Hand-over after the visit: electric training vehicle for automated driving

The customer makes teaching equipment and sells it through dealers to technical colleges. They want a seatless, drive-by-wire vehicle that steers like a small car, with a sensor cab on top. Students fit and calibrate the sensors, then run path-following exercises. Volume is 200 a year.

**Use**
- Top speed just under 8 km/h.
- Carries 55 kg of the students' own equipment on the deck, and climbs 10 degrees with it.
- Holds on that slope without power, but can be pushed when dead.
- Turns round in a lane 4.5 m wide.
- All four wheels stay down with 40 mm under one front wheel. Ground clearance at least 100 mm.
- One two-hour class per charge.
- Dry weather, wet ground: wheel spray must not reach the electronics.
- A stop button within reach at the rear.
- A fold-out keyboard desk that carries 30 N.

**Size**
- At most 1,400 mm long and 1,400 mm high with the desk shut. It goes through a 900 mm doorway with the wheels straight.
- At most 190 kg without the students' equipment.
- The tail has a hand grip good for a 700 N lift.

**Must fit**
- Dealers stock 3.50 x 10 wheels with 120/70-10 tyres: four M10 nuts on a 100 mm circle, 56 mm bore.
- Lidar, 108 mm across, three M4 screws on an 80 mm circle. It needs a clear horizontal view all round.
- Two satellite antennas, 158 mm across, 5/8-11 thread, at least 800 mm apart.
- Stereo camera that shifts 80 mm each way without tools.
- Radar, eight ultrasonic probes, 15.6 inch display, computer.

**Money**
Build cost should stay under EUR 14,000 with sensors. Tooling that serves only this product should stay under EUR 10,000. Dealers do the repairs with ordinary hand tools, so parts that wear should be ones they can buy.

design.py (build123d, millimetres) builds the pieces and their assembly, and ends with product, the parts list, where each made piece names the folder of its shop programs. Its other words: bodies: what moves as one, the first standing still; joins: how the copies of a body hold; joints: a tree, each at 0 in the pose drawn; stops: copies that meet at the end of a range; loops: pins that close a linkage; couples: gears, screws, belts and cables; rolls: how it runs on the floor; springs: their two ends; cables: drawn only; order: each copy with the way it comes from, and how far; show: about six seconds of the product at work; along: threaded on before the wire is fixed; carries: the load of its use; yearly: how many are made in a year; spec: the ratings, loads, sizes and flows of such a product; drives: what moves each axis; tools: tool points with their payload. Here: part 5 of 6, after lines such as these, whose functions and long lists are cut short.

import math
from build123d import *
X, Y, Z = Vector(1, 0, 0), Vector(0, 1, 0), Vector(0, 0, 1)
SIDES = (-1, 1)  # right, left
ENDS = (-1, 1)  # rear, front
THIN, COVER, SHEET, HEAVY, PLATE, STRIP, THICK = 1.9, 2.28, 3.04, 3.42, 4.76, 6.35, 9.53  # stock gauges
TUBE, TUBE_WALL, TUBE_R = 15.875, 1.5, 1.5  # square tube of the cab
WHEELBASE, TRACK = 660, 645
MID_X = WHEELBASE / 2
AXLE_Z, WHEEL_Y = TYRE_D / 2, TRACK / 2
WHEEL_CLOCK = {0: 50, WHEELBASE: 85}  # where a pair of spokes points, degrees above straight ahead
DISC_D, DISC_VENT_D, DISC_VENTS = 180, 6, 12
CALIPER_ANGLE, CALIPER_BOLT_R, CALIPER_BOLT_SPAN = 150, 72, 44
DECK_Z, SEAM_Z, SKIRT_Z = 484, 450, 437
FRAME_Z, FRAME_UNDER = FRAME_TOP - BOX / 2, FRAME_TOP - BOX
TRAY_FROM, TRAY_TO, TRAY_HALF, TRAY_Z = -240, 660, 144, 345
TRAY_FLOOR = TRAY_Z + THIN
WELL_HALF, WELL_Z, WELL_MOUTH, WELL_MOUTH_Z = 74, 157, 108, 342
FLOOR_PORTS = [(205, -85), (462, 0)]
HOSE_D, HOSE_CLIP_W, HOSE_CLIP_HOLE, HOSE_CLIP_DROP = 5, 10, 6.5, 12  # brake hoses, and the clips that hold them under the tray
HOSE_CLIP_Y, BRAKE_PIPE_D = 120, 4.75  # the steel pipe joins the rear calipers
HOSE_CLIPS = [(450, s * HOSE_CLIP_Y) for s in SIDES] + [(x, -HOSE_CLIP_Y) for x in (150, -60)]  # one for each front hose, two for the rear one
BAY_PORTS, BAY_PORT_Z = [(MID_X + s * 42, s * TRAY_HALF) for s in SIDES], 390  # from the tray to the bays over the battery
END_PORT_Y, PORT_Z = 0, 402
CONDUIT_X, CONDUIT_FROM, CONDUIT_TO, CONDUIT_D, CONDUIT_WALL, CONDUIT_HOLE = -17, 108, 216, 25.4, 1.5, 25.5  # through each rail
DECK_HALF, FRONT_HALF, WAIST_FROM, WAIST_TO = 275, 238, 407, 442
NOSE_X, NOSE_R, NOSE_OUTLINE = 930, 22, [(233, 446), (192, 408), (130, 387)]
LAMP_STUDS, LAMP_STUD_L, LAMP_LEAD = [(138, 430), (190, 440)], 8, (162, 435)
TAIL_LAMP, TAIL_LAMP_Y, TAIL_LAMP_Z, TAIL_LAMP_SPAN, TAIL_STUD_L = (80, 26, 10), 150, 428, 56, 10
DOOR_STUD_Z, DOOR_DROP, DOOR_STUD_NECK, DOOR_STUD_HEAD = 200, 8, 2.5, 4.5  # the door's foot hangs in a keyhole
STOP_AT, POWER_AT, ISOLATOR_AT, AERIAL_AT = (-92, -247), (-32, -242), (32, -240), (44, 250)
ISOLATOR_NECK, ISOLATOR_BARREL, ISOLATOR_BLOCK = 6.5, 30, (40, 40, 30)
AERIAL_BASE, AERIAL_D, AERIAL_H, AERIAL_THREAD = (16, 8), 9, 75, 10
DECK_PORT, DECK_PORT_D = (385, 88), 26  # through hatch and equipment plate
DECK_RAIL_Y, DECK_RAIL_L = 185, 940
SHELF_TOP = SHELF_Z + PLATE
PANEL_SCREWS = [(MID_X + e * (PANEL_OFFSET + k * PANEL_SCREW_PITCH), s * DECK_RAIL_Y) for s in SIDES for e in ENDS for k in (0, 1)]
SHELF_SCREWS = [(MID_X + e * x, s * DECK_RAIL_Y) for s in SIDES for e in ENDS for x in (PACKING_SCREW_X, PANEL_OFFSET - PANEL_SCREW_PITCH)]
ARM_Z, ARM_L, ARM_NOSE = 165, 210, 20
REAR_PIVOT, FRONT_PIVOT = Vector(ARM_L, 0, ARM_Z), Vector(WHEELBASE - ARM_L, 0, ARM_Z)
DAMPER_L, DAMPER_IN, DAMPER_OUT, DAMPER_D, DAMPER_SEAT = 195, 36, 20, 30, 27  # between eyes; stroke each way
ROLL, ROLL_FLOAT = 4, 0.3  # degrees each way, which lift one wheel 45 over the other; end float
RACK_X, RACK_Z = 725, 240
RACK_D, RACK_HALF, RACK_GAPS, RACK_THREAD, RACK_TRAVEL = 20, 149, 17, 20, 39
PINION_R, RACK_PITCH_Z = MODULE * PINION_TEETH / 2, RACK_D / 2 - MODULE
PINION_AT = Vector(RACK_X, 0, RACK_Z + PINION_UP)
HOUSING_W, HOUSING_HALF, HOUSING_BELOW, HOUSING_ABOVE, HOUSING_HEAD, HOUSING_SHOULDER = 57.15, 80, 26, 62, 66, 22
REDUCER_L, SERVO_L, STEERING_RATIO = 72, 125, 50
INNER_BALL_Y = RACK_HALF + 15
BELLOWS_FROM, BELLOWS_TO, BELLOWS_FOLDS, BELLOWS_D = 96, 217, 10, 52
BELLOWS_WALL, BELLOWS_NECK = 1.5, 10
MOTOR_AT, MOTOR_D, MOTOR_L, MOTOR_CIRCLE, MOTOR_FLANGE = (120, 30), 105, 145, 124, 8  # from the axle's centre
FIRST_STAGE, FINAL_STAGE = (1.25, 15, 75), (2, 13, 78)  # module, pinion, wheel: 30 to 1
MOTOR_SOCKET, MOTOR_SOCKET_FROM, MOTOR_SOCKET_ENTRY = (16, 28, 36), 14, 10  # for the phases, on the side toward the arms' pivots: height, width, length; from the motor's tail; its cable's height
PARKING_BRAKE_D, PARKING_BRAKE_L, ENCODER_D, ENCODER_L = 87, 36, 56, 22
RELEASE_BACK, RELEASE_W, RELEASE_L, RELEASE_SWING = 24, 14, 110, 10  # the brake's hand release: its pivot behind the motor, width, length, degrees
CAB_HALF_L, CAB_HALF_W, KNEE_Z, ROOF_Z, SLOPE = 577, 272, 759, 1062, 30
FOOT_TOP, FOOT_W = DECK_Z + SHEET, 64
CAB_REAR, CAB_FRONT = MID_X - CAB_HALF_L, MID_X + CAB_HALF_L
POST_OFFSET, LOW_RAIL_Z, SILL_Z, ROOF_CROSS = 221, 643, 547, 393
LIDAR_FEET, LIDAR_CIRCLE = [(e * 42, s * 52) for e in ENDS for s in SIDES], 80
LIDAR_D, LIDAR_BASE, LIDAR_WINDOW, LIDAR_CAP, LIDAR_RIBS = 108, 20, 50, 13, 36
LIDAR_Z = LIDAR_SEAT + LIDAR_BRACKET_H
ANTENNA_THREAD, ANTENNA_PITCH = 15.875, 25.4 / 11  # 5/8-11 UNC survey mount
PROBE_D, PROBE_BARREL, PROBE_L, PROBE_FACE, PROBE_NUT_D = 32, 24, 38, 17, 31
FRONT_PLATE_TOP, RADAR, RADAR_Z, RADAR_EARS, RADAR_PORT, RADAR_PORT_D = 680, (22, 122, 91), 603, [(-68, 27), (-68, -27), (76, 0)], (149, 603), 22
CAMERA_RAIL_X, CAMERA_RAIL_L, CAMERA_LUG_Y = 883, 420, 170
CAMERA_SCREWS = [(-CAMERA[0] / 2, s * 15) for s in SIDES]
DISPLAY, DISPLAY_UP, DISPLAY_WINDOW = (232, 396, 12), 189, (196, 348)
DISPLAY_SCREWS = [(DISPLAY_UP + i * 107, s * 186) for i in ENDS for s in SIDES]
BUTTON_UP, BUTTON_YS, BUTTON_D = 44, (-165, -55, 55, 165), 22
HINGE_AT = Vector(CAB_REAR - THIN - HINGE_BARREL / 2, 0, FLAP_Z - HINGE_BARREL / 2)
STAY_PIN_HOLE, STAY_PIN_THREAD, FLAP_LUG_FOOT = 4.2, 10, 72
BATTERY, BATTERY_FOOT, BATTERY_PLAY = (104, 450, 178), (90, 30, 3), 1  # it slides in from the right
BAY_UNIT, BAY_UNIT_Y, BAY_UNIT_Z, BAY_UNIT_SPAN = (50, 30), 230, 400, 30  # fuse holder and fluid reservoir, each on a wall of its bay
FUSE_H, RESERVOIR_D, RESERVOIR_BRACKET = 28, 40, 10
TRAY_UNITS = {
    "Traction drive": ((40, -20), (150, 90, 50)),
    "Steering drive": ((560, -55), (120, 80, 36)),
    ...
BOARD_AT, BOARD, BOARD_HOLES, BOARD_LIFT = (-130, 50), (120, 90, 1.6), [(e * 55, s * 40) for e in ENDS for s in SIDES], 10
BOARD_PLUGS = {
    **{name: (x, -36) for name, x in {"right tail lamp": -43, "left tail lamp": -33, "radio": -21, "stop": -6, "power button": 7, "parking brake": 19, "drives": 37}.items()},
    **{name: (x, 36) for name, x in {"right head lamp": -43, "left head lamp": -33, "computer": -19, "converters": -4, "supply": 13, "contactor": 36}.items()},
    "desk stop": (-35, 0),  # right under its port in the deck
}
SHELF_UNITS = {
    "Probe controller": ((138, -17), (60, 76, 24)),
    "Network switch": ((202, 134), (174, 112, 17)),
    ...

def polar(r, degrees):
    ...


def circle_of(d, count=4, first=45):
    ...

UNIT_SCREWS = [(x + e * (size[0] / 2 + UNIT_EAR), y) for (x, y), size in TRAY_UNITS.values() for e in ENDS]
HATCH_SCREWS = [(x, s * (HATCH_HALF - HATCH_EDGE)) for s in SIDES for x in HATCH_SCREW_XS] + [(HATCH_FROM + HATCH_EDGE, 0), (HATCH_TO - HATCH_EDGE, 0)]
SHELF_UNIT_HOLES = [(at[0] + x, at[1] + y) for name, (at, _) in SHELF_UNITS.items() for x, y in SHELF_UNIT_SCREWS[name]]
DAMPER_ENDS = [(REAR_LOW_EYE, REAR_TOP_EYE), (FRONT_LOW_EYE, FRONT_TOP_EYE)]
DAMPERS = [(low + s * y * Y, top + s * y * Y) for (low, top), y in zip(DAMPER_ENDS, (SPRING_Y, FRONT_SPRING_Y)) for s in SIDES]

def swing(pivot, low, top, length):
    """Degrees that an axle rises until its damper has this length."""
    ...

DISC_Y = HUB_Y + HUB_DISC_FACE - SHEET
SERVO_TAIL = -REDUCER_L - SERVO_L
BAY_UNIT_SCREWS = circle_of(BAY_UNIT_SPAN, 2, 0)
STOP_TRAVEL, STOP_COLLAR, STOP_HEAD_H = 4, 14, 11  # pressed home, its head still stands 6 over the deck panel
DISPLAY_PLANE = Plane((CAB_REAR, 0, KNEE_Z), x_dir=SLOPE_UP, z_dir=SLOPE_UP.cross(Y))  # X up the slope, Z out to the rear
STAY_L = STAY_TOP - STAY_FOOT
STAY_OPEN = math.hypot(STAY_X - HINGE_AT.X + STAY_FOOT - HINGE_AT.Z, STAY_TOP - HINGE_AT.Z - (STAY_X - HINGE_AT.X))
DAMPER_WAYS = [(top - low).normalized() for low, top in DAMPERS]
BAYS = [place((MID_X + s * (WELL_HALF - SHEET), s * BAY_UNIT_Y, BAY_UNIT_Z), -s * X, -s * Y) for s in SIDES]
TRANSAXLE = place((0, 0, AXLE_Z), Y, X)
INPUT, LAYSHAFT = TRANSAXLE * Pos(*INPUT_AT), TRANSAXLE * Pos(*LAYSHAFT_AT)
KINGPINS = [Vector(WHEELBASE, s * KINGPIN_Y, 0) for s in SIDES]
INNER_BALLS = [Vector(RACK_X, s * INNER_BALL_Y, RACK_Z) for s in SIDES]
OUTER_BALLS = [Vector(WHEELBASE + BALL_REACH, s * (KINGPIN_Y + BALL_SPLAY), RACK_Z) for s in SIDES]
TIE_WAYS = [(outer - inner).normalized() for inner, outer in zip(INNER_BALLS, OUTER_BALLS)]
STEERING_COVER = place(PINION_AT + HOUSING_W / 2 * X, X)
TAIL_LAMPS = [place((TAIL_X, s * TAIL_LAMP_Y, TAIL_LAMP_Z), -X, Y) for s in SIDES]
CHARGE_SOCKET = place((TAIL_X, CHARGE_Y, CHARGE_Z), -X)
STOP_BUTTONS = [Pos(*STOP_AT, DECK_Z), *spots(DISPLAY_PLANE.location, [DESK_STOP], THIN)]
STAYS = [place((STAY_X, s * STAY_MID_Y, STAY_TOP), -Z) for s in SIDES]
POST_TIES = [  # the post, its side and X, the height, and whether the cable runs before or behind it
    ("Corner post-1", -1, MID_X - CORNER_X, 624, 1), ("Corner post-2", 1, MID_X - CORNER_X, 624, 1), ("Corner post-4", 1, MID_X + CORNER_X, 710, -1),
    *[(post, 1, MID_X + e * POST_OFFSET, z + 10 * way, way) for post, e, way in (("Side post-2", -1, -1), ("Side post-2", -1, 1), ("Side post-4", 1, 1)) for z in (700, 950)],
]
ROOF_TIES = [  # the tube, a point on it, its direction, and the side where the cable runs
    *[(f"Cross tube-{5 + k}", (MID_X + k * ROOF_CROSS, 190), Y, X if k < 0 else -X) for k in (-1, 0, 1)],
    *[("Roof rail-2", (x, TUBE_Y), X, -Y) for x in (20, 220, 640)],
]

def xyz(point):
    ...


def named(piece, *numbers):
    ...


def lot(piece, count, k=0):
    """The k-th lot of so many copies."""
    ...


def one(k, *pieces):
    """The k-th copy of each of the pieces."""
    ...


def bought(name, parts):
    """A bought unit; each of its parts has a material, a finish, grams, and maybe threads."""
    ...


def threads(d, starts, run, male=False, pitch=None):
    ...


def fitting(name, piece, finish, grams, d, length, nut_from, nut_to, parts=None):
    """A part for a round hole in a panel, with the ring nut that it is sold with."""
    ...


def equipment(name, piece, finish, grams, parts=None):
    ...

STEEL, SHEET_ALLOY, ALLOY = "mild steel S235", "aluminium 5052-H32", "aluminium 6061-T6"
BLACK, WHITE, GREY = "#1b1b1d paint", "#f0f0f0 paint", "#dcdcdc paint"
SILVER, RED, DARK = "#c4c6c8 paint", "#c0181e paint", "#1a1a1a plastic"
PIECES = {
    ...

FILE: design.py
    **bought("converter 48 V to 24 V, limited to 15 A, with remote enable", {"Converter 24 V": (ALLOY, "aluminium", 300)}),
    **bought("converter 48 V to 12 V, limited to 15 A, with remote enable", {"Converter 12 V": (ALLOY, "aluminium", 300)}),
    **bought("covered two-pole bus block 100 A with two self-resetting 15 A breakers", {"Bus block": ("PBT-GF30", DARK, 140)}),
    **bought("fuse holder 58 V with a slow 40 A main fuse and a 15 A charge fuse", {"Main fuse": ("PBT-GF30", DARK, 60, threads(4, BAY_UNIT_SCREWS, 8 * Z))}),
    **bought("contactor 48 V 100 A with precharge and auxiliary contact, coil 24 V 6 W", {"Contactor": ("PBT-GF30", DARK, 380)}),
    **bought("radio control receiver 2.4 GHz, 5 V, SBUS, with aerial socket", {"Radio receiver": ("ABS", DARK, 25)}),
    **fitting("panel stub aerial 2.4 GHz with coaxial lead, M10", "Aerial", DARK, 15, AERIAL_THREAD, 10, 0, 4),
    **fitting("charge socket 58 V 10 A with cap, M20", "Charge socket", DARK, 30, 20, 10, 0, 4),
    **fitting("emergency stop button 16 mm, latching, 2 NC, 24 V 3 A", "Stop switch", DARK, 18, 16, 10, 0, 4, {"Stop head": ("ABS", "#c8141c plastic", 7)}),
    **fitting("latching power button 19 mm, 24 V 2 A", "Power button", "stainless steel", 22, 19, 10, 0, 4),
    **fitting("two-pole battery isolator switch 22 mm, 60 V 63 A", "Isolator", DARK, 30, 22, ISOLATOR_BARREL, 0, 4, {
        "Isolator block": ("PBT-GF30", DARK, 90, threads(22, [(0, 0, -ISOLATOR_NECK)], (ISOLATOR_NECK - ISOLATOR_BARREL) * Z, pitch=1))}),
    **fitting("push button 22 mm, 12 V 1 A", "Panel button", DARK, 24, BUTTON_D, 10, -THIN - 6, -THIN),
    **fitting("ultrasonic probe 40 kHz, 130 to 5000 mm", "Probe", DARK, 20, PROBE_BARREL, 16, -THIN - 6, -THIN, {"Transducer": (ALLOY, GREY, 6), "Probe plug": ("PA6", DARK, 9)}),
    **{piece: entry for side, s in zip(("Right", "Left"), SIDES) for piece, entry in bought(f"{side.lower()} LED head lamp 24 V 5 W", {
        f"{side} lamp": (ALLOY, "#8a8c90 paint", 30, threads(3, [(0, s * y, z) for y, z in LAMP_STUDS], -LAMP_STUD_L * X, True)), f"{side} lens": ("PC", "#fbfbff plastic", 5), f"{side} eye": ("PC", "#fbfbff plastic", 0.3)}).items()},
    **bought("LED tail and stop lamp 24 V 2 W", {"Tail lamp": ("PC", "#b01218 plastic", 25, threads(4, circle_of(TAIL_LAMP_SPAN, 2, 0), -TAIL_STUD_L * Z, True))}),
    # ---- sensors and computing
    **equipment("ultrasonic controller for 8 probes, 12 V 3 W, CAN with 120 ohm terminator", "Probe controller", BLACK, 150),
    **equipment("Ethernet switch with PoE and a powered CAN gateway, 120 ohm terminator on each of its three ports, 12 V 8 W", "Network switch", SILVER, 480),
    **equipment("dual-antenna satellite and inertial navigation unit with 4G modem, 12 V 7 W", "Navigation unit", BLACK, 520, {"Modem": ("ABS", DARK, 60)}),
    **equipment("fan-cooled computer with graphics processor, 12 V 60 W", "Computer", BLACK, 1500),
    **equipment("covered fuse block 32 V, four ways of 10, 5, 3 and 2 A, with keyed plugs", "Fuse block", BLACK, 110),
    **bought("lidar, 16 lines, 360 x 30 degrees, PoE, 12 W", {
        "Lidar base": (ALLOY, SILVER, 420, threads(4, circle_of(LIDAR_CIRCLE, 3, 0), 8 * Z)), "Lidar window": ("PC", "#1414e6 plastic", 330), "Lidar cap": (ALLOY, SILVER, 130)}),
    **bought("satellite survey antenna, 5/8-11 mount, TNC", {
        "Antenna": ("ASA", "#cfd0d2 plastic", 340, threads(ANTENNA_THREAD, [(0, 0, 0)], 18 * Z, pitch=ANTENNA_PITCH)), "Radome": ("ASA", "#f2f2f2 plastic", 60)}),
    **bought("stereo camera 1920 x 1080, USB 3, 5 V 4 W", {"Camera": (ALLOY, BLACK, 420, threads(4, CAMERA_SCREWS, -8 * Z))}),
    **bought("radar 77 GHz, 12 V 7 W, CAN with 120 ohm terminator", {"Radar": ("PBT-GF30", DARK, 320, threads(5, [(0, y, z) for y, z in RADAR_EARS], 12 * X))}),
    **bought("touch display 15.6 inch, 12 V 15 W", {"Display": (STEEL, BLACK, 2400, threads(4, [(x - DISPLAY_UP, y) for x, y in DISPLAY_SCREWS], -8 * Z))}),
    **bought("torque hinge 40 x 40, 1.2 N m, M4", {"Panel leaf": ("zinc", SILVER, 26), "Flap leaf": ("zinc", SILVER, 22)}),
    **bought("telescopic flap stay, 138 to 197 between eyes", {"Stay tube": (ALLOY, RED, 14), "Stay rod": ("stainless steel 304", "stainless steel", 22)}),
    **bought("pivot screw for a flap stay, M4 x 10, shoulder 6 x 12", {"Stay pin": ("bolt steel 23MnB4", "zinc steel", 5, threads(4, [(0, 0, 0)], -STAY_PIN_THREAD * Z, True))}),
}

# ---------------------------------------------------------------- what moves as one
HANDS = ("right", "left")
CORNERS = [f"{hand} {end}" for end in ("rear", "front") for hand in HANDS]
AXLES = ["rear axle", "rear axle", "front axle", "front axle"]
WHEEL_SETS = [one(k, "Brake disc", "Rim", "Tyre", "Hub cap") + lot("Wheel stud", 4, k) + lot("Disc screw", 4, k) + lot("Wheel nut", 4, k) for k in range(4)]
BRAKES = [one(k, "Caliper plate", "Caliper") + lot("Caliper screw", 2, k) for k in range(4)]
ARM_EYES = [one(k, "Arm eye", "Pivot bush") for k in range(4)]
LOW_EYES = [one(k, "Damper ball", "Damper bolt", "Damper nut") for k in range(4)]
DRIVE_MOTOR = one(0, "Motor stator", "Parking brake", "Motor encoder")
TRANSAXLE_FIXED = ["Transaxle case-1", *lot("Gear bearing", 4), *lot("Carrier bearing", 2), *lot("Axle bearing", 2), *lot("Axle seal", 2)]
TRANSAXLE_TURNING = one(0, "Input shaft", "Layshaft", "Differential", "Right half shaft", "Left half shaft")

BODIES = {
    "frame": ["Frame rail-1"],
    "rear axle": [*lot("Trailing arm", 2), *lot("Rear ear", 4), *lot("Crush sleeve", 4), *ARM_EYES[0], *ARM_EYES[1], *LOW_EYES[0], *LOW_EYES[1], *TRANSAXLE_FIXED, *lot("Saddle bolt", 4), *lot("Saddle nut", 4),
                  *DRIVE_MOTOR, *lot("Motor screw", 4), *BRAKES[0], *BRAKES[1], *lot("Plate screw", 8)],
    "motor rotor": one(0, "Motor rotor", "Motor key", "Input shaft"),
    "brake release": ["Release lever-1"],
    "layshaft": ["Layshaft-1"],
    "differential": ["Differential-1"],
    "front arm": ["Roll housing-1", *[copy for k in (0, 1) for copy in one(k, "Leading arm", "Arm cross", "Roll stop", "Roll bush") + ARM_EYES[k + 2]]],
    "front axle": [*one(0, "Axle boss", "Roll pin", "Apron", "Nose guard", "Steering housing", "Reducer case", "Servo stator", "Steering cover", "Pinion shim", "Angle sensor"), *LOW_EYES[2], *LOW_EYES[3],
                   *[copy for k in (0, 1) for copy in one(k, "Axle beam", "Roll washer", "Roll nut", "Pinion outer ring")],
                   *[copy for k in (0, 1) for copy in one(k, "Axle post", "Lower yoke", "Upper yoke", "Cheek", "Axle gusset", "Guard screw", "Guard nut", "Thrust washer", "Kingpin", "Kingpin nut", "Rack guide", "Bellows", "Bellows clip", "Sensor screw")],
                   *lot("Yoke ear", 4), *lot("Housing screw", 4), *lot("Servo screw", 4), *lot("Steering cover screw", 4)],
    "pinion": one(0, "Pinion", "Pinion key", "Magnet screw", "Reducer output") + lot("Pinion inner ring", 2),
    "servo rotor": ["Servo rotor-1"],
    "rack": ["Rack-1", *lot("Joint housing", 2)],
    "stop head": ["Stop head-1"],
    "desk stop head": ["Stop head-2"],
    "flap": ["Desk flap-1", *lot("Flap lug", 2), *lot("Flap leaf", 2), *lot("Hinge screw", 4, 1), *lot("Hinge nut", 4, 1), *lot("Stay pin", 2, 1), *lot("Stay nut", 2, 1)],
}
for k, hand in enumerate(HANDS):
    BODIES[f"{hand} rear wheel"] = [f"{hand.title()} half shaft-1", *one(k, "Rear hub", "Hub key", "Hub washer", "Hub nut"), *WHEEL_SETS[k]]
    BODIES[f"{hand} front wheel"] = [*one(k, "Front hub", "Outer spacer", "Circlip"), *lot("Bearing outer ring", 2, k), *WHEEL_SETS[k + 2]]
    BODIES[f"{hand} knuckle"] = [*one(k, "Knuckle", "Grease nipple", "Kingpin seal", "Steering arm", "Thrust race", "Stub axle", "Inner spacer", "Rod end ball", "Ball spacer", "Ball bolt", "Ball nut"), *one(k + 2, "Hub washer", "Hub nut"),
                                 *lot("Kingpin bush", 2, k), *lot("Arm screw", 2, k), *lot("Stub screw", 4, k), *lot("Bearing inner ring", 2, k), *BRAKES[k + 2]]
    BODIES[f"{hand} tie rod"] = one(k, "Tie rod", "Jam nut", "Rod end")
    BODIES[f"{hand} stay"] = one(k, "Stay tube")
    BODIES[f"{hand} stay rod"] = one(k, "Stay rod")
for k, corner in enumerate(CORNERS):
    BODIES[f"{corner} damper"] = one(k, "Damper body", "Coil spring")
    BODIES[f"{corner} damper rod"] = one(k, "Damper rod")


# ---------------------------------------------------------------- joins
def joined(how, pieces, to):
    """Each of the copies to one copy, or to its own of a list."""
    return [[piece, other, how] for piece, other in zip(pieces, to if isinstance(to, list) else [to] * len(pieces))]


def twice(pieces):
    return [piece for piece in pieces for _ in SIDES]


CORNER_POSTS, SLOPED_POSTS, SIDE_POSTS, ROOF_RAILS = lot("Corner post", 4), lot("Sloped post", 4), lot("Side post", 4), lot("Roof rail", 2)
FEET = one(0, "Right foot", "Left foot")
WELDS = [
    *[(lot("Frame cross", 3) + lot("Outrigger", 5, k) + lot("Well half", 2) + one(0, "Tray", "Nose box"), f"Frame rail-{k + 1}") for k in (0, 1)],
    (lot("Nut plate", 10), lot("Outrigger", 10)),
    (lot("Conduit", 2) + lot("Grip lug", 2), lot("Frame rail", 2) * 2),
    (lot("Grip lug", 2), "Grip bar-1"),
    (lot("Battery guide", 2) + ["Battery stop-1"] * 2, lot("Well half", 2) * 2),
    (one(0, "Tray rear", "Tray front") + lot("Well half", 2), "Tray-1"),
    (["Well half-2", *lot("Well frame", 2), *lot("Pivot lug", 4)], "Well half-1"),
    (lot("Well frame", 2) + lot("Pivot lug", 4, 1), "Well half-2"),
    (lot("Hanger ear", 4) + lot("Spring ear", 4), twice(named("Outrigger", 2, 7, 4, 9))),
    (lot("Arm eye", 4), lot("Trailing arm", 2) + lot("Leading arm", 2)),
    (lot("Rear ear", 4) + lot("Crush sleeve", 4), twice(lot("Trailing arm", 2)) * 2),
    (lot("Leading arm", 2) + lot("Roll stop", 2) + ["Roll housing-1"] * 2, lot("Arm cross", 2) * 3),
    (lot("Axle post", 2) + lot("Lower yoke", 2) + lot("Cheek", 2) + ["Axle boss-1"] * 2, lot("Axle beam", 2) * 4),
    (lot("Upper yoke", 2), lot("Axle post", 2)),
    (lot("Upper yoke", 2), lot("Cheek", 2)),
    (lot("Yoke ear", 4), twice(lot("Upper yoke", 2))),
    (lot("Axle gusset", 2), lot("Cheek", 2)),
    (lot("Cheek", 2), "Apron-1"),
    (CORNER_POSTS + SIDE_POSTS + lot("Probe tab", 4), FEET * 6),
    (SLOPED_POSTS, CORNER_POSTS),
    (SLOPED_POSTS + SIDE_POSTS, ROOF_RAILS * 4),
    (lot("Probe tab", 4), SIDE_POSTS),
    (lot("Low rail", 2) * 2 + lot("Stay bracket", 2), CORNER_POSTS[:2] + SIDE_POSTS[:2] + CORNER_POSTS[:2]),
    (twice(lot("Cross tube", 6)), CORNER_POSTS + CORNER_POSTS[:2] + ROOF_RAILS * 3),
    (twice(lot("Roof spine", 2)), named("Cross tube", 4, 5, 5, 6)),
    (["Pedestal post-1", *lot("Pedestal leg", 4)], ["Cross tube-5", "Roof spine-2", "Cross tube-5", "Roof spine-1", "Cross tube-5"]),
    (["Pedestal post-1", *lot("Pedestal leg", 4)], "Lidar plate-1"),
    (lot("Mast foot", 2), named("Cross tube", 4, 6)),
    (lot("Mast foot", 2) + lot("Mast head", 2) + lot("Mast gusset", 2), lot("Mast", 2) * 3),
    (CORNER_POSTS[2:], "Front plate-1"),
    (CORNER_POSTS[:2] + ["Cross tube-3"], "Tail panel-1"),
    (SLOPED_POSTS[:2], "Display panel-1"),
    (lot("Camera lug", 2), "Cross tube-2"),
    (lot("Flap lug", 2), "Desk flap-1"),
]
JOINS = [
    *[join for pieces, to in WELDS for join in joined("weld", pieces, to)],
    *joined("press", lot("Pivot bush", 4), lot("Arm eye", 4)),  # the rubber is drawn as squeezed in its eye
    *joined("press", lot("Unit nut", len(UNIT_SCREWS)) + lot("Standoff nut", 4), "Tray-1"),
    *joined("snap", lot("Hose clip", len(HOSE_CLIPS)), "Tray-1"),
    *joined("press", lot("Hatch nut", len(HATCH_SCREWS)), ["Rear deck-1" if x < WAIST_TO else "Front deck-1" for x, _ in HATCH_SCREWS]),
    *joined("press", lot("Battery nut", 2), lot("Well half", 2)),
    *joined("press", lot("Door stud", 2), lot("Door", 2)),
    *joined("press", lot("Conduit bush", 4), twice(lot("Conduit", 2))),
    *joined("press", ["Slide pin-1"], "Camera slide-1"),
    *joined("glue", one(0, "Hatch gasket", "Rating plate"), one(0, "Hatch", "Nose box")),
    *joined("tie", lot("Post tie", len(POST_TIES)) + lot("Roof tie", len(ROOF_TIES)), [tube for tube, *_ in POST_TIES + ROOF_TIES]),
    *joined("press", lot("Kingpin bush", 4), twice(lot("Knuckle", 2))),
    *joined("press", lot("Roll bush", 2), "Roll housing-1"),
    *joined("press", lot("Rack guide", 2), "Steering housing-1"),
    *joined("press", lot("Pinion inner ring", 2), "Pinion-1"),
    *joined("press", lot("Bearing outer ring", 4), twice(lot("Front hub", 2))),
    *joined("press", lot("Wheel stud", 16), twice(twice(lot("Rear hub", 2) + lot("Front hub", 2)))),
    *joined("press", lot("Hub cap", 4), lot("Rim", 4)),  # its spring ring grips the bore
    *joined("press", lot("Bellows", 2), lot("Rack guide", 2)),  # the cuff is stretched on and held by its clip
    *joined("clamp", lot("Bellows clip", 2), lot("Bellows", 2)),
]


# ---------------------------------------------------------------- joints
def joint(name, kind, on, moves, at, axis, span=None, **more):
    return {"name": name, "type": kind, "on": on, "moves": moves, "at": xyz(at), "axis": xyz(axis), **({"range": [round(v, 2) for v in span]} if span else {}), **more}


def loop(first, second, at, axis, **more):
    return {"between": [first, second], "at": xyz(at), "axis": xyz(axis), **more}


RACK_PER_DEGREE = math.pi * PINION_R / 180
STEERING_LOCK = RACK_TRAVEL / RACK_PER_DEGREE
REAR_TRAVEL, FRONT_TRAVEL = [[swing(pivot, low, top, DAMPER_L + stroke) for stroke in (DAMPER_OUT, -DAMPER_IN)] for pivot, (low, top) in zip((REAR_PIVOT, FRONT_PIVOT), DAMPER_ENDS)]
DAMPER_TILT = 8  # what its spherical eyes allow
JOINTS = [
    # The pivot bushes are bonded and twist. The front axle rolls on its arm, so all four wheels stay on uneven ground.
    joint("rear suspension", "hinge", "frame", "rear axle", REAR_PIVOT, Y, REAR_TRAVEL),
    joint("front suspension", "hinge", "frame", "front arm", FRONT_PIVOT, -Y, FRONT_TRAVEL),
    joint("front roll", "hinge", "front arm", "front axle", (WHEELBASE, 0, ARM_Z), X, (-ROLL, ROLL)),
    joint("brake release", "hinge", "rear axle", "brake release", INPUT.position - (MOTOR_L + RELEASE_BACK) * Y, X, (0, RELEASE_SWING), holds_by=["Release lever-1", "Parking brake-1"]),
    joint("differential", "hinge", "rear axle", "differential", TRANSAXLE.position, Y),
    joint("layshaft", "hinge", "rear axle", "layshaft", LAYSHAFT.position, Y),
    joint("motor rotor", "hinge", "rear axle", "motor rotor", INPUT.position, Y),
    joint("steering", "hinge", "front axle", "pinion", PINION_AT, X, (-STEERING_LOCK, STEERING_LOCK)),
    joint("servo rotor", "hinge", "front axle", "servo rotor", PINION_AT, X),
    joint("rack", "slide", "front axle", "rack", (RACK_X, 0, RACK_Z), Y, (-RACK_TRAVEL, RACK_TRAVEL)),
    joint("stop button", "slide", "frame", "stop head", (*STOP_AT, DECK_Z), -Z, (0, STOP_TRAVEL), holds_by=["Stop head-1", "Stop switch-1"]),
    joint("desk stop button", "slide", "frame", "desk stop head", STOP_BUTTONS[1].position, -DISPLAY_PLANE.z_dir, (0, STOP_TRAVEL), holds_by=["Stop head-2", "Stop switch-2"]),
    joint("flap", "hinge", "frame", "flap", HINGE_AT, -Y, (0, 90), holds_by=["Flap leaf-1", "Panel leaf-1"]),
]
LOOPS, SPRINGS = [], []
STOPS = [
    *[{"joint": "rack", "at": -s * RACK_TRAVEL, "between": one(k, "Joint housing", "Rack guide")} for k, s in enumerate(SIDES)],
    *[{"joint": "front roll", "at": s * ROLL, "between": one(k, "Axle beam", "Roll stop")} for k, s in enumerate(SIDES)],
    {"joint": "flap", "at": 90, "between": ["Stay rod-1", "Stay tube-1"]},
]
for k, (hand, s) in enumerate(zip(HANDS, SIDES)):
    JOINTS += [
        joint(f"{hand} rear wheel", "hinge", "rear axle", f"{hand} rear wheel", (0, s * WHEEL_Y, AXLE_Z), Y),
        joint(f"{hand} kingpin", "hinge", "front axle", f"{hand} knuckle", KINGPINS[k] + AXLE_Z * Z, Z),  # the rack sets and limits its angle
        joint(f"{hand} front wheel", "hinge", f"{hand} knuckle", f"{hand} front wheel", (WHEELBASE, s * WHEEL_Y, AXLE_Z), Y),
        joint(f"{hand} tie rod", "hinge", "rack", f"{hand} tie rod", INNER_BALLS[k], Z),
        joint(f"{hand} stay", "hinge", "frame", f"{hand} stay", STAYS[k].position, Y),
        joint(f"{hand} stay rod", "slide", f"{hand} stay", f"{hand} stay rod", STAYS[k].position, -Z, (0, STAY_OPEN - STAY_L)),
    ]
    LOOPS += [loop(f"{hand} tie rod", f"{hand} knuckle", OUTER_BALLS[k], Z), loop(f"{hand} stay rod", "flap", STAYS[k].position - STAY_L * Z, Y)]
    SPRINGS.append({"copy": f"Bellows-{k + 1}", "from": ["front axle", [RACK_X, s * BELLOWS_FROM, RACK_Z]], "to": [f"{hand} tie rod", xyz(INNER_BALLS[k] + (BELLOWS_TO - INNER_BALL_Y + BELLOWS_NECK) * TIE_WAYS[k])]})
for k, (corner, (low, top), way) in enumerate(zip(CORNERS, DAMPERS, DAMPER_WAYS)):
    rolls = AXLES[k] == "front axle"
    JOINTS += [
        joint(f"{corner} damper", "ball" if rolls else "hinge", AXLES[k], f"{corner} damper", low, Y, rolls and (-DAMPER_TILT, DAMPER_TILT)),
        joint(f"{corner} damper rod", "slide", f"{corner} damper", f"{corner} damper rod", low, way, (-DAMPER_IN, DAMPER_OUT)),
    ]
    LOOPS.append(loop(f"{corner} damper rod", "frame", top, Y, **({"type": "ball"} if rolls else {})))
    SPRINGS.append({"copy": f"Coil spring-{k + 1}", "from": [f"{corner} damper", xyz(low + DAMPER_SEAT * way)], "to": [f"{corner} damper rod", xyz(top - DAMPER_SEAT * way)]})
for name, k, travel in (("rear suspension", 0, REAR_TRAVEL), ("front suspension", 2, FRONT_TRAVEL)):
    STOPS += [{"joint": name, "at": round(end, 2), "between": one(k, "Damper rod", "Damper body")} for end in travel]

COUPLES = [
    *[{"follows": f"{hand} rear wheel", "drive": "differential", "ratio": 1, "between": [f"{hand.title()} half shaft-1", "Differential-1"], "unit": True} for hand in HANDS],  # in a bend the two differ about this mean
    {"follows": "layshaft", "drive": "differential", "ratio": -FINAL_STAGE[2] / FINAL_STAGE[1], "between": ["Layshaft-1", "Differential-1"], "unit": True},
    {"follows": "motor rotor", "drive": "layshaft", "ratio": -FIRST_STAGE[2] / FIRST_STAGE[1], "between": ["Input shaft-1", "Layshaft-1"], "unit": True},
    {"follows": "servo rotor", "drive": "steering", "ratio": STEERING_RATIO, "between": ["Servo rotor-1", "Reducer output-1"], "unit": True},
    {"follows": "rack", "drive": "steering", "ratio": RACK_PER_DEGREE, "between": ["Rack-1", "Pinion-1"]},
]
DRIVES = [
    {"joint": "differential", "by": ["Motor stator-1", "Motor rotor-1"], "rated": 90, "peak": 140, "speed": 600, "brake": True},  # 7.9 km/h; 10 degrees uphill ask 80 N m laden, and the brake holds 120
    {"joint": "steering", "by": ["Servo stator-1", "Servo rotor-1"], "rated": 36, "peak": 72, "speed": 240},
]

# ---------------------------------------------------------------- order of assembly
def put(pieces, way=None, travel=60):
    step = {"put": [pieces] if isinstance(pieces, str) else pieces}
    return {**step, "from": xyz(way), "travel": travel} if way else step


def moved(pieces, *moves):
    return {**put(pieces), "path": [xyz(move) for move in moves]}


def tied(pieces):
    """An open band that is laid round and drawn shut."""
    return {**put(pieces), "in_place": "tied"}


def group(name, steps, way, travel):
    return [{"group": name, "steps": steps}, put(f"@{name}", way, travel)]


def hub_steps(k, hub_copy, s):
    return [put(hub_copy), put(lot("Wheel stud", 4, k), -s * Y), put(one(k, "Brake disc"), -s * Y), put(lot("Disc screw", 4, k), -s * Y)]


def caliper_steps(k, s):
    return [put(one(k, "Caliper"), X.rotate(Axis.Y, -CALIPER_ANGLE)), put(lot("Caliper screw", 2, k), -s * Y, 22)]


def bush_steps(k, s):
    return [put(one(k, "Pivot bush", "Pivot sleeve"), s * Y)]


FRAME_STEPS = [
    put("Frame rail-1"), put(lot("Frame cross", 3), Y), put("Frame rail-2", Y), put(lot("Outrigger", 10), Z), put(lot("Nut plate", 5), -Y), put(lot("Nut plate", 5, 1), Y),
    put(one(0, "Conduit", "Grip lug"), -Y, 120), put(one(1, "Conduit", "Grip lug"), Y, 120), put("Grip bar-1", -X),
    *group("tray", [put("Tray-1"), put(lot("Unit nut", len(UNIT_SCREWS)) + lot("Standoff nut", 4), -Z, 20)], -Z, 120),
    put("Tray rear-1", -X), put("Tray front-1", X), put("Well half-1", -Z, 300), put("Well half-2", -Z, 300), put("Nose box-1", -Z),
    put(lot("Battery guide", 2), -Y, 540), put("Battery stop-1", Y), put("Well frame-1", -Y), put("Well frame-2", Y),
    put(lot("Pivot lug", 4), -X), put(lot("Pivot lug", 4, 1), X), put(lot("Hanger ear", 4), -Z), put(lot("Spring ear", 4), Z),
    put(lot("Battery nut", 2) + lot("Hose clip", len(HOSE_CLIPS)), -Z, 20), put("Rating plate-1", -Y, 20), put(named("Conduit bush", 1, 4), Y, 20), put(named("Conduit bush", 2, 3), -Y, 20),
    put(named("Grommet", 1, 2), Z, 150), put("Grommet-3", Y, 20), put("Grommet-4", -Y, 20), put("Grommet-5", -X, 20), put("Grommet-6", X, 20),
    moved("Main fuse-1", 40 * X, -120 * Y), put(lot("Bay screw", 2), -X, 20), moved("Fluid reservoir-1", -30 * X, 120 * Y), put(lot("Bay screw", 2, 1), X, 20),
    put(one(0, *TRAY_UNITS), Z, 150), put(lot("Unit screw", len(UNIT_SCREWS)), Z, 150),
    put(lot("Standoff", 4), Z, 150), put("Control board-1", Z, 150), put(lot("Board screw", 4), Z, 150),
]
REAR_AXLE_STEPS = [
    put(TRANSAXLE_FIXED + TRANSAXLE_TURNING),
    *group("drive motor", [put(DRIVE_MOTOR + one(0, "Motor rotor", "Release lever")), put("Motor key-1", X, 20)], -Y, 40),
    put(lot("Motor screw", 4), -Y, 30),
]
FRONT_AXLE_STEPS = [
    put("Axle boss-1"), put("Axle beam-1", -Y), put("Axle beam-2", Y), put(lot("Lower yoke", 2), -Z), put(lot("Axle post", 2) + lot("Cheek", 2), Z, 150),
    put(lot("Upper yoke", 2), Z), put(lot("Yoke ear", 4), Z), put("Apron-1", X, 150), put(lot("Axle gusset", 2), X),
    put("Roll pin-1", -X, 100), put("Roll washer-1", X, 40), put("Roll nut-1", X, 40),
    *group("front arm", [
        put("Roll housing-1"), *[step for k, s in enumerate(SIDES) for step in (put(one(k, "Arm cross"), s * Y), put(one(k, "Roll stop"), s * Y), put(one(k, "Leading arm"), -X), put(one(k + 2, "Arm eye"), s * Y), *bush_steps(k + 2, s))],
        put("Roll bush-1", -X, 30), put("Roll bush-2", X, 30),
    ], -X, 130),
    put("Roll washer-2", -X, 40), put("Roll nut-2", -X, 40),
    *group("steering gear", [
        put("Steering housing-1"), put("Rack guide-1", -Y), put("Rack guide-2", Y), put("Rack-1", Y, 300),
        *group("pinion", [put("Pinion-1"), put(one(1, "Pinion inner ring", "Pinion outer ring"), X, 20)], X, 70), put(one(0, "Pinion inner ring", "Pinion outer ring"), -X, 30), put("Pinion shim-1", X, 20),
        *group("steering servo", [put(one(0, "Reducer case", "Reducer output", "Servo stator", "Servo rotor")), put("Pinion key-1", -Z, 20), put("Magnet screw-1", X)], -X, 70),
        put(lot("Servo screw", 4), -X, 30), put("Steering cover-1", X), put(lot("Steering cover screw", 4), X), put("Angle sensor-1", X), put(lot("Sensor screw", 2), X),
        *[step for k, s in enumerate(SIDES) for step in (put(one(k, "Joint housing", "Tie rod"), s * Y), put(one(k, "Bellows"), s * Y, 160), tied(one(k, "Bellows clip")), put(one(k, "Jam nut"), TIE_WAYS[k]), put(one(k, "Rod end", "Rod end ball"), TIE_WAYS[k]))],
    ], Z, 120),
    put(lot("Housing screw", 4), -Z), put("Nose guard-1", -Z, 100), put(lot("Guard screw", 2), -Z), put(lot("Guard nut", 2), Z, 100),
]
for k, s in enumerate(SIDES):
    REAR_AXLE_STEPS += [
        *group(f"{HANDS[k]} trailing arm", [put(one(k, "Trailing arm")), put(one(k, "Arm eye"), s * Y), put(lot("Crush sleeve", 2, k), Z), put(lot("Rear ear", 2, k), Z), *bush_steps(k, s)], -X - Z, 150),
        put(lot("Saddle bolt", 2, k), Z, 80), put(lot("Saddle nut", 2, k), -Z),
        put(one(k, "Caliper plate"), s * Y, 120), put(lot("Plate screw", 4, k), s * Y), put(one(k, "Hub key"), X.rotate(Axis.Y, -WHEEL_CLOCK[0]), 20),
        *group(f"{HANDS[k]} rear hub", hub_steps(k, f"Rear hub-{k + 1}", s), s * Y, 100),
        put(one(k, "Hub washer"), s * Y), put(one(k, "Hub nut"), s * Y), *caliper_steps(k, s),
    ]
    bearings = [one(2 * k + n, "Bearing inner ring", "Bearing outer ring") for n in (0, 1)]
    FRONT_AXLE_STEPS += [
        *group(f"{HANDS[k]} knuckle", [
            put(one(k, "Knuckle")), put(f"Kingpin bush-{2 * k + 1}", -Z), put(f"Kingpin bush-{2 * k + 2}", Z), put(one(k, "Steering arm"), Z), put(lot("Arm screw", 2, k), Z), put(one(k, "Thrust race", "Thrust washer"), Z),
            put(one(k, "Kingpin seal"), -Z, 20), put(one(k, "Grease nipple"), s * X, 20), put(one(k + 2, "Caliper plate"), s * Y), put(one(k, "Stub axle"), s * Y), put(lot("Stub screw", 4, k), s * Y),
        ], s * Y, 100),
        put(one(k, "Kingpin"), Z, 180), put(one(k, "Kingpin nut"), -Z),
        put(one(k, "Ball spacer"), X, 30), put(one(k, "Ball bolt"), -Z), put(one(k, "Ball nut"), Z),
        *group(f"{HANDS[k]} front hub", [
            *hub_steps(k + 2, f"Front hub-{k + 1}", s), put(bearings[1], -s * Y), put(one(k, "Inner spacer", "Outer spacer"), -s * Y), put(bearings[0], -s * Y), put(one(k, "Circlip"), -s * Y, 20),
        ], s * Y, 100),
        put(one(k + 2, "Hub washer"), s * Y), put(one(k + 2, "Hub nut"), s * Y), *caliper_steps(k + 2, s),
    ]
CHASSIS_STEPS = [*group("rear axle", REAR_AXLE_STEPS, -X, 500), *group("front axle", FRONT_AXLE_STEPS, X - Z, 300)]
WHEEL_STEPS = []
for k, s in enumerate(SIDES * 2):
    damper, aside = one(k, "Damper body", "Damper rod", "Coil spring") + named("Damper ball", k + 1, k + 5), Y.cross(DAMPER_WAYS[k])
    CHASSIS_STEPS += [
        put(one(k, "Pivot bolt"), s * Y, 80), put(one(k, "Pivot nut"), -s * Y, 20),
        moved(damper, -20 * aside, -100 * X) if AXLES[k] == "rear axle" else put(damper, aside, 80),
        put(f"Damper nut-{k + 5}", Z), put(named("Damper bolt", k + 1, k + 5), s * Y), put(f"Damper nut-{k + 1}", -s * Y, 20),
    ]
    WHEEL_STEPS += [put(one(k, "Rim", "Tyre"), s * Y, 150), put(lot("Wheel nut", 4, k), s * Y), put(one(k, "Hub cap"), s * Y)]
HATCH_NUTS = [[f"Hatch nut-{n + 1}" for n, (x, _) in enumerate(HATCH_SCREWS) if e * (x - WAIST_TO) > 0] for e in ENDS]
DECK_STEPS = [
    put("Battery-1", -Y, 560), moved(lot("Battery screw", 2), 16 * Z, -80 * Y),
    *group("rear deck", [
        put("Rear deck-1"), put(HATCH_NUTS[0], Z), put(lot("Tail lamp", 2), -X), put(lot("Rear stud nut", 4), X),
        put(one(0, "Stop switch", "Stop head"), Z), put(one(0, "Power button", "Isolator", "Aerial"), Z), put(one(0, "Stop switch nut", "Power button nut", "Isolator nut", "Aerial nut"), -Z), put("Isolator block-1", -Z), put("Grommet-8", Z, 20),
    ], Z, 120),
    *group("front deck", [put("Front deck-1"), put(HATCH_NUTS[1], Z), put(one(0, "Right lamp", "Right lens", "Right eye"), X), put(one(0, "Left lamp", "Left lens", "Left eye"), X), put(lot("Front stud nut", 4), -X)], Z, 120),
    put(lot("Deck screw", 4), Z), put("Charge socket-1", -X), put("Charge socket nut-1", X, 30), moved("Switch box-1", -55 * Z, -150 * Y), put(lot("Switch box screw", 2), -Z, 30),
    *group("hatch", [put("Hatch-1"), put("Hatch gasket-1", -Z), put("Grommet-7", Z, 20)], Z, 60), put(lot("Hatch screw", len(HATCH_SCREWS)), Z),
    *[step for k, s in enumerate(SIDES) for step in (
        put(f"{HANDS[k].title()} cover-1", s * Y, 130), {"group": f"{HANDS[k]} door", "steps": [put(one(k, "Door")), put(one(k, "Door stud"), s * Y, 20)]},
        moved(f"@{HANDS[k]} door", DOOR_DROP * Z, 60 * s * Y), put(lot("Cover screw", 4, k), s * Y),
    )],
    put(lot("Deck rail", 2), Z), put(lot("Slot nut", len(PANEL_SCREWS + SHELF_SCREWS)), X, DECK_RAIL_L), put(lot("Rail screw", 6), Z),
    put(lot("Deck panel", 2) + lot("Packing strip", 2), Z), put(lot("Panel washer", 8), Z), put(lot("Panel screw", 8), Z),
    *group("equipment", [
        put("Equipment plate-1"), put(one(0, "Probe controller", "Network switch", "Computer", "Fuse block"), Z), put(one(0, "Navigation unit", "Modem"), Z), put(lot("Equipment screw", len(SHELF_UNIT_HOLES)), -Z),
    ], Z, 60),
    put(lot("Equipment plate screw", len(SHELF_SCREWS)), Z, 120),
]
CAB_STEPS = [
    *[step for k, s in enumerate(SIDES) for step in ([put("Cross tube-1"), put(named("Cross tube", 2, 3, 4, 5, 6), Z)] if k == 0 else []) + group(f"{HANDS[k]} cab side", [
        put(FEET[k]), put(named("Corner post", k + 1, k + 3) + named("Side post", k + 1, k + 3), Z), put(one(k, "Low rail") + named("Probe tab", k + 1, k + 3), s * Y),
        put(named("Sloped post", k + 1, k + 3), s * Y), put(one(k, "Roof rail"), Z),
    ], s * Y, 60)],
    put("Display panel-1", DISPLAY_PLANE.z_dir), put(lot("Roof spine", 2), Z), put(["Pedestal post-1", *lot("Pedestal leg", 4), *lot("Mast foot", 2)], Z), put(["Lidar plate-1", *lot("Mast", 2)], Z),
    put(lot("Mast gusset", 2), Y), put(lot("Mast head", 2), Z), put(lot("Camera lug", 2), Z), put(lot("Stay bracket", 2), X),
    put("Front plate-1", X), put("Tail panel-1", -X),
]
SENSOR_STEPS = [
    put(lot("Cab screw", 6), Z),
    *group("lidar", [put("Lidar bracket-1"), put(one(0, "Lidar base", "Lidar window", "Lidar cap"), Z), put(lot("Lidar screw", 3), -Z, 20)], Z, 60),
    *[moved(named("Lidar bracket screw", k + 1, k + 3), -15 * Z, 300 * s * Y) for k, s in enumerate(SIDES)],
    *[moved(lot("Lidar bracket nut", 2, k), 14 * Z, 60 * e * X) for k, e in enumerate(ENDS)],
    *[put(one(k, "Antenna", "Radome"), Z) for k in (0, 1)], put(lot("Antenna bolt", 2), -Z, 30),
    *group("camera rail", [put("Camera rail-1"), put("Camera slot nut-1", -Y, CAMERA_RAIL_L / 2)], Z, 60), put(lot("Camera rail screw", 2), Z, 30),
    *group("camera slide", [put("Camera slide-1"), put("Slide pin-1", -Z, 20)], Z, 30), put("Wing screw-1", Z, 20),
    *group("camera", [put("Camera bracket-1"), put("Camera-1", -X), put(lot("Camera screw", 2), Z)], X, 80), put(lot("Camera bracket screw", 2), X), put(lot("Camera bracket nut", 2), -X),
    put("Radar-1", X), put(lot("Radar screw", 3), -X), put("Radar grommet-1", X, 20),
    *[step for k, way in enumerate([-X, -X, X, X, -Y, Y, -Y, Y]) for step in (put(one(k, "Probe", "Transducer"), way), put(one(k, "Probe nut"), -way, 40))],
    put(lot("Probe plug", 2), X, 20),
    put("Display-1", -DISPLAY_PLANE.z_dir), put(lot("Display screw", 4), DISPLAY_PLANE.z_dir), put(lot("Panel button", 4), DISPLAY_PLANE.z_dir), put(lot("Panel button nut", 4), -DISPLAY_PLANE.z_dir, 40),
    put(one(1, "Stop switch", "Stop head"), DISPLAY_PLANE.z_dir), put("Stop switch nut-2", -DISPLAY_PLANE.z_dir, 40),
    *group("desk flap", [
        put("Desk flap-1"), put(lot("Flap lug", 2), X), *[put(one(k, "Panel leaf", "Flap leaf"), -Z) for k in (0, 1)], put(lot("Hinge screw", 4, 1), -Z, 16), put(lot("Hinge nut", 4, 1), Z, 12),
    ], -X, 60),
    put(lot("Hinge screw", 4), -X, 16), put(lot("Hinge nut", 4), X, 60),
    *[step for k, s in enumerate(SIDES) for step in (moved(one(k, "Stay tube", "Stay rod"), 100 * X, 100 * Z, 150 * s * Y), moved(named("Stay pin", k + 1, k + 3), -30 * s * Y, 100 * X, 100 * Z, 180 * s * Y))],
    *[moved(f"Stay nut-{k + n}", 12 * s * Y, *drop, 100 * X, 100 * Z, 180 * s * Y) for k, s in enumerate(SIDES) for n, drop in ((1, [-115 * Z]), (3, []))],
    tied(lot("Post tie", len(POST_TIES)) + lot("Roof tie", len(ROOF_TIES))),
]
ORDER = [*FRAME_STEPS, *CHASSIS_STEPS, *DECK_STEPS, *WHEEL_STEPS, *group("cab", CAB_STEPS, Z, 150), *SENSOR_STEPS]


# ---------------------------------------------------------------- cables and hoses
def cable(d, finish, *route):
    """A cable along corners, which it rounds. A body's name hands it over: the corner before that name is a free bow."""
    body, points = "frame", []
    for item in route:
        if isinstance(item, str):
            body = item
            if points:
                points[-1][0] = None
        else:
            points.append([body, Vector(item)])
    ways = [(b - a).normalized() for (_, a), (_, b) in zip(points, points[1:])]
    through = []
    for (on, at), before, after in zip(points, ways[:1] + ways, ways + ways[-1:]):
        reach = CABLE_BEND * d * math.tan(math.radians(before.get_angle(after)) / 2)
        if on:
            through += [[on, xyz(at + run * way), xyz(way)] for run, way in ([(-reach, before), (reach, after)] if reach > 0.5 else [(0, after)])]
    return {"d": d, "finish": finish, "through": through}


def terminal(name, x, y, z):
    """A point of a cased unit: x and y from -1 to 1 across it, z from 0 to 1 up."""
    units, floor = (TRAY_UNITS, TRAY_FLOOR) if name in TRAY_UNITS else (SHELF_UNITS, SHELF_TOP)
    (mid_x, mid_y), (length, width, high) = units[name]
    return Vector(mid_x + x * length / 2, mid_y + y * width / 2, floor + z * high)


def off(at, *moves):
    """A point, and the points that the moves lead to."""
    return [Vector(at)] + (off(Vector(at) + moves[0], *moves[1:]) if moves else [])


def onto(at, *moves):
    return off(at, *moves)[::-1]


def plug(name, rise):
    x, y = BOARD_PLUGS[name]
    return off((BOARD_AT[0] + x, BOARD_AT[1] + y, TRAY_FLOOR + BOARD_LIFT + BOARD[2]), rise * Z)


def union(x, s, shift=0):
    u, v = polar(DISC_D / 2 + 6, CALIPER_ANGLE)
    return Vector(x + u, s * (DISC_Y - 25), AXLE_Z + v + shift)


def behind(spot, x, depth, run):
    """From the back of a panel fitting, straight away from it."""
    return [(spot * Pos(x, 0, -z)).position for z in (depth, depth + run)]


CABLE_BEND = 3.3  # radius, in diameters
LEAD, PALE = "black rubber", "#e4e4e4 plastic"
(REAR_PORT_X, REAR_PORT_Y), (FRONT_PORT_X, _) = FLOOR_PORTS
UNDER_TRAY, MOTOR_X, MOTOR_Z = TRAY_Z - 5, INPUT.position.X, INPUT.position.Z
PHASES_AT = Vector(MOTOR_X + MOTOR_D / 2 + MOTOR_SOCKET_ENTRY, MOTOR_SOCKET_FROM + MOTOR_SOCKET[2] - MOTOR_L, MOTOR_Z)
SERVO_END = PINION_AT + (SERVO_TAIL - 10 - HOUSING_W / 2) * X
ROOF_RUN, POST_RUN_Y, FOOT_RUN = ROOF_Z - TUBE / 2, CAB_HALF_W - TUBE - 3, FOOT_TOP + 3
REAR_POST_X, SHELF_RUN = MID_X - POST_OFFSET, SHELF_TOP + 1.6
POWER_WAY_X, SIGNAL_WAY_X, ISOLATOR_SIDE = CONDUIT_X + 2.5, CONDUIT_X - 5.5, ISOLATOR_AT[0] - ISOLATOR_BLOCK[0] / 2  # side by side in the right conduit
FLUID_PORT_X = BAY_PORTS[1][0]
CLIPPED = [Vector(*at, TRAY_Z - HOSE_CLIP_DROP) for at in HOSE_CLIPS]


def to_isolator(z):
    return [(POWER_WAY_X, ISOLATOR_AT[1] - 4.5, z), (ISOLATOR_SIDE, ISOLATOR_AT[1] - 4.5, z)]


def on_fuse(x, y, z):
    return (BAYS[0] * Pos(x, y, z)).position


# Supply rails
#   48 V, 20 Ah battery, slow 40 A fuse behind the right door (34 A rated, 63 A for seconds): isolator, bus block, contactor, both drives, on 4 mm2 silicone pairs.
#   The converters hang on the bus block's 15 A breakers and the charge socket on a 15 A fuse before the isolator, on 1.5 mm2.
#   24 V, 15 A converter: control board (contactor coil, parking brake, lamps, 5 V for the receiver) and brake actuator, on 1.5 mm2.
#   12 V, 15 A converter: the fuse block on the equipment plate, with a lead each to computer (10 A), network switch (5 A), display (3 A) and navigation unit (2 A).
#   The switch feeds the lidar by PoE, and radar and probe controller on two cores of their CAN leads; the computer feeds the camera by USB.
# Drives and inputs
#   Drive motor, 24 A rated, 42 A peak, and its encoder: traction drive, 50 A; a phase cable and an encoder cable through the rear floor port.
#   Parking brake, 24 V 0.8 A, closed without current: control board, through the rear floor port.
#   The hand release's switch: the traction drive's inhibit input, on two cores of the encoder cable; with the brake latched open, or a core broken, the drive gives no torque.
#   Steering servo, limited to 13 A (72 N m), its encoder and the angle sensor: steering drive, 30 A; three cables through the front floor port.
#   Calipers: brake actuator, one hose to each front knuckle and one to the rear axle, each in a free bow from its clip under the tray; a steel pipe joins the rear calipers; the reservoir stands behind the left door.
#   Stop buttons, in series through the control board: one contact of each in the feed of the contactor's coil, the parking brake and the drives' enable, the other in the coils' return; the control board reads both, and the contactor's auxiliary contact.
#   Power button: pulls the 24 V converter's enable; the board then enables the 12 V converter, and holds both until the computer has shut down.
#   Radio receiver: its aerial on the deck's left edge, through the left conduit. The deck's stop button, power button and isolator: through the right conduit into the switch box. The desk's stop button: straight up through the rear deck.
#   CAN, 500 kbit/s: network switch, control board, traction drive, steering drive, brake actuator; the first and the last end the line with 120 ohm each.
#   Radar and probe controller have a CAN port of the switch each, and both ends of their leads have 120 ohm.
#   Lidar, radar, navigation unit, probe controller, computer: network switch. Camera, display and its buttons: computer. Antennas: navigation unit.
CABLES = [
    # ---- 48 V, two cores each
    cable(8, LEAD, (MID_X, -236, WELL_Z + SHEET + BATTERY[2] - 12), *onto(on_fuse(-6, 0, FUSE_H), 43 * X)),
    cable(8, LEAD, *off(on_fuse(BAY_UNIT[0] / 2, -3, 20), 105 * Y), (180, -76, FRAME_Z - 4.1), (POWER_WAY_X, -76, FRAME_Z - 4.1), *to_isolator(FRAME_Z - 4.1)),
    cable(8, LEAD, *to_isolator(FRAME_Z + 4.1)[::-1], (POWER_WAY_X, -70, FRAME_Z + 4.1), *onto(terminal("Bus block", -0.6, -0.45, 1), 90 * Z)),
    cable(8, LEAD, *off(terminal("Bus block", -0.6, 0.45, 1), 62 * Z), *onto(terminal("Contactor", 0.5, 0, 1), 32 * Z)),
    cable(8, LEAD, *off(terminal("Contactor", 1, -0.4, 0.5), 80 * X), *onto(terminal("Traction drive", 1, 0.7, 0.6), 33 * X)),
    cable(8, LEAD, *off(terminal("Contactor", 1, 0.5, 0.7), 85 * X), (215, 32, 394), (380, -28, 394), *onto(terminal("Steering drive", -1, 0.65, 0.35), -60 * X)),
    cable(5, LEAD, *off(terminal("Bus block", 1, 0.3, 0.8), 42 * X), *onto(terminal("Converter 24 V", -1, -0.6, 0.7), -31 * X)),
    cable(5, LEAD, *off(terminal("Bus block", 1, 0.6, 0.45), 22 * X), *onto(terminal("Converter 12 V", 1, -0.5, 0.42), 20 * X)),
    cable(5, LEAD, *behind(CHARGE_SOCKET, 0, 24, 17), (-262, 8, PORT_Z + 7), (-215, 8, PORT_Z + 7), (-100, -120, 400), *onto(on_fuse(BAY_UNIT[0] / 2, -11, 24), 85 * Y)),
    # ---- 24 V and 12 V
    cable(5, LEAD, *off(terminal("Converter 24 V", -0.6, 1, 0.5), 24 * Y), (-117, 129, 395), *plug("supply", 36)[::-1]),
    cable(5, LEAD, terminal("Converter 24 V", 1, 0, 0.6), terminal("Converter 24 V", 1, 0, 0.6) + 58 * X),
    cable(5, LEAD, *off(terminal("Converter 12 V", 1, 0.4, 0.7), 25 * X), (DECK_PORT[0] + 4, DECK_PORT[1] - 4, 420), (DECK_PORT[0] + 4, DECK_PORT[1] - 4, SHELF_TOP + 20), terminal("Fuse block", -0.17, -1, 0.77)),
    # ---- control
    cable(4, LEAD, *plug("stop", 106), (SIGNAL_WAY_X, -60, FRAME_Z + 2.1), (SIGNAL_WAY_X, -229, FRAME_Z + 2.1), (-60, -229, FRAME_Z + 2.1), (STOP_AT[0] + 6.5, STOP_AT[1] + 3.7, FRAME_Z + 2.1)),
    cable(4, LEAD, *plug("power button", 102), (SIGNAL_WAY_X, -60, FRAME_Z - 2.1), (SIGNAL_WAY_X, -225.5, FRAME_Z - 2.1), (POWER_AT[0] + 4.5, POWER_AT[1] + 7.8, FRAME_Z - 2.1)),
    cable(4, PALE, *plug("desk stop", 135), (CAB_REAR + 19, -POST_RUN_Y, FOOT_RUN), (CAB_REAR + 19, -POST_RUN_Y, 720), *behind(STOP_BUTTONS[1], 0, 30, 20)[::-1]),
    cable(3, LEAD, *plug("converters", 28), (-100, 116, 386), (180, 116, 386), *onto(terminal("Converter 12 V", -1, 0.6, 0.6), -20 * X)),
    cable(3, LEAD, terminal("Converter 12 V", 1, 0, 0.3), terminal("Converter 24 V", -1, 0, 0.3)),
    cable(3, LEAD, *plug("radio", 26), *onto(terminal("Radio receiver", 0.3, 0.3, 1), 22 * Z)),
    cable(3, LEAD, *off((*AERIAL_AT, DECK_Z - 16), -13 * Z), (CONDUIT_X, 236, FRAME_Z), (CONDUIT_X, 90, FRAME_Z), *onto(terminal("Radio receiver", -0.5, -0.3, 1), 62 * Z)),
    cable(4, LEAD, *plug("contactor", 26), terminal("Contactor", -1, 0.26, 0.63)),
    cable(4, LEAD, *plug("drives", 22), terminal("Traction drive", -1, 0.75, 0.67)),
    cable(4, LEAD, *off(terminal("Traction drive", 1, 0.2, 0.3), 35 * X), (190, -41, 361), terminal("Steering drive", -1, 0.35, 0.35)),
    cable(4, LEAD, terminal("Steering drive", -0.4, 1, 0.45), terminal("Steering drive", -0.4, 1, 0.45) + 45 * Y),
    cable(4, LEAD, *plug("computer", 66), (-100, 96, 424), (DECK_PORT[0] - 5, DECK_PORT[1] + 6, 424), (DECK_PORT[0] - 5, DECK_PORT[1] + 6, SHELF_TOP + 13), terminal("Network switch", 1, -0.72, 0.76)),
    *[cable(3, LEAD, *plug(f"{hand} tail lamp", 39 + 3 * s), (-212, 5 * s, PORT_Z - 4), (-280, 5 * s, PORT_Z - 4), (-280, 110 * s, PORT_Z - 4), *onto(TAIL_LAMPS[k].position, 32 * X)) for k, (hand, s) in enumerate(zip(HANDS, SIDES))],
    *[cable(3, LEAD, *plug(f"{hand} head lamp", 74 - 2 * s), (-90, 108, 433 - 2 * s), (440, 108, 433 - 2 * s), (500, 5 * s, PORT_Z + 4 - 2 * s), (700, 5 * s, PORT_Z + 4), *onto((NOSE_X, s * LAMP_LEAD[0], LAMP_LEAD[1]), -165 * X))
      for hand, s in zip(HANDS, SIDES)],
    # ---- to the rear axle
    cable(9, LEAD, *off(terminal("Traction drive", 1, -0.75, 0.72), 30 * X), (REAR_PORT_X - 7, REAR_PORT_Y, 383), (REAR_PORT_X - 7, REAR_PORT_Y, UNDER_TRAY), (REAR_PORT_X - 7, REAR_PORT_Y, 320),
          "rear axle", *onto(PHASES_AT, 62 * Y)),
    cable(5, LEAD, *off(terminal("Traction drive", 1, -0.4, 0.55), 92 * X), (REAR_PORT_X + 2, REAR_PORT_Y + 8, 374), (REAR_PORT_X + 2, REAR_PORT_Y + 8, UNDER_TRAY), (REAR_PORT_X + 2, REAR_PORT_Y + 8, 250),
          "rear axle", *onto((MOTOR_X + 6, -MOTOR_L - PARKING_BRAKE_L - 10, MOTOR_Z + 32), 72 * X)),
    cable(4, LEAD, *plug("parking brake", 52), (150, -20, 411), (REAR_PORT_X + 2, REAR_PORT_Y - 8, 400), (REAR_PORT_X + 2, REAR_PORT_Y - 8, UNDER_TRAY), (REAR_PORT_X + 2, REAR_PORT_Y - 8, 285),
          "rear axle", *onto((MOTOR_X + 6, -MOTOR_L - 8, MOTOR_Z + 47.5), 45 * X)),
    cable(HOSE_D, LEAD, *off(terminal("Brake actuator", -1, 0.4, 0.55), -30 * X), (360, -45, 404), (REAR_PORT_X + 9, -50, 404), (REAR_PORT_X + 9, REAR_PORT_Y, 385), (REAR_PORT_X + 9, REAR_PORT_Y, UNDER_TRAY),
          (REAR_PORT_X + 9, REAR_PORT_Y, 318), (REAR_PORT_X + 9, -HOSE_CLIP_Y, 318), *onto(CLIPPED[2], 25 * X), *off(CLIPPED[3], -20 * X), (-135, -125, 318), "frame", (-130, -195, 267),
          "rear axle", *onto(union(0, -1, 2.6), 35 * Y)),
    cable(BRAKE_PIPE_D, "zinc steel", "rear axle", union(0, -1, -2.6), union(0, 1, -2.6)),
    cable(6, LEAD, *off((FLUID_PORT_X, BAY_UNIT_Y - RESERVOIR_D / 2, BAY_PORT_Z - 4), -92 * Y), *onto(terminal("Brake actuator", -0.3, 1, 0.4), 21 * Y)),
    # ---- to the front axle
    cable(7, LEAD, *off(terminal("Steering drive", -1, -0.3, 0.75), -38 * X), (FRONT_PORT_X, -9, 374), (FRONT_PORT_X, -9, UNDER_TRAY), (FRONT_PORT_X - 50, -13, PINION_AT.Z), "front axle", SERVO_END - 13 * Y),
    cable(5, LEAD, *off(terminal("Steering drive", -1, -0.7, 0.75), -47 * X), (FRONT_PORT_X - 9, -2, 380), (FRONT_PORT_X - 9, -2, UNDER_TRAY), (FRONT_PORT_X - 45, 13, PINION_AT.Z), "front axle", SERVO_END + 13 * Y),
    cable(4, LEAD, *off(terminal("Steering drive", -1, 0, 0.75), -29 * X), (FRONT_PORT_X + 9, -2, 374), (FRONT_PORT_X + 9, -2, UNDER_TRAY), (FRONT_PORT_X + 9, -2, 290), "frame", (490, -50, 266), "front axle", (530, -50, 266),
          (792, -50, 266), *onto(STEERING_COVER.position + (PLATE + 16) * X, 18 * X)),
    *[cable(HOSE_D, LEAD, *off(terminal("Brake actuator", -1, -0.4 + 0.15 * s, 0.52 + 0.05 * s), (4 * s - 38) * X), (FRONT_PORT_X + 4 * s, 7, 385), (FRONT_PORT_X + 4 * s, 7, UNDER_TRAY), (FRONT_PORT_X + 4 * s, 7, 318),
            (420, 20 + 12 * s, 318), *onto(clip, -30 * X), *off(clip + 20 * X, 25 * X - 45 * s * Y), "frame", union(WHEELBASE, s) + 35 * X - 85 * s * Y,
            f"{hand} knuckle", *onto(union(WHEELBASE, s), -50 * s * Y)) for hand, s, clip in zip(HANDS, SIDES, CLIPPED)],
    # ---- on the deck
    cable(5, PALE, terminal("Fuse block", 1, 0, 0.4), terminal("Computer", -1, 0.4, 0.12)),
    cable(4, PALE, terminal("Fuse block", -1, 0, 0.35), terminal("Network switch", 1, 0.55, 0.53)),
    cable(3, PALE, terminal("Fuse block", 0.9, -1, 0.6), terminal("Navigation unit", -0.45, 1, 0.33)),
    cable(5, PALE, terminal("Network switch", 1, -0.16, 0.4), terminal("Computer", -1, -0.45, 0.08)),
    cable(4, PALE, *off(terminal("Network switch", 1, -0.6, 0.3), 135 * X), terminal("Navigation unit", -0.5, 1, 0.11)),
    cable(4, PALE, terminal("Network switch", -0.7, -1, 0.4), terminal("Probe controller", 0.1, 1, 0.28)),
    # ---- along the cab's tubes
    cable(5, PALE, *off((MID_X - LIDAR_D / 2 - 64, 0, LIDAR_Z + LIDAR_BASE / 2 + 1), -19 * X), (193, 11, ROOF_RUN), (MID_X - 11, 11, ROOF_RUN), (MID_X - 11, POST_RUN_Y, ROOF_RUN), (REAR_POST_X + 11, POST_RUN_Y, ROOF_RUN),
          (REAR_POST_X + 11, POST_RUN_Y, 500), (137, 226, 503), terminal("Network switch", -0.75, 1, 0.5)),
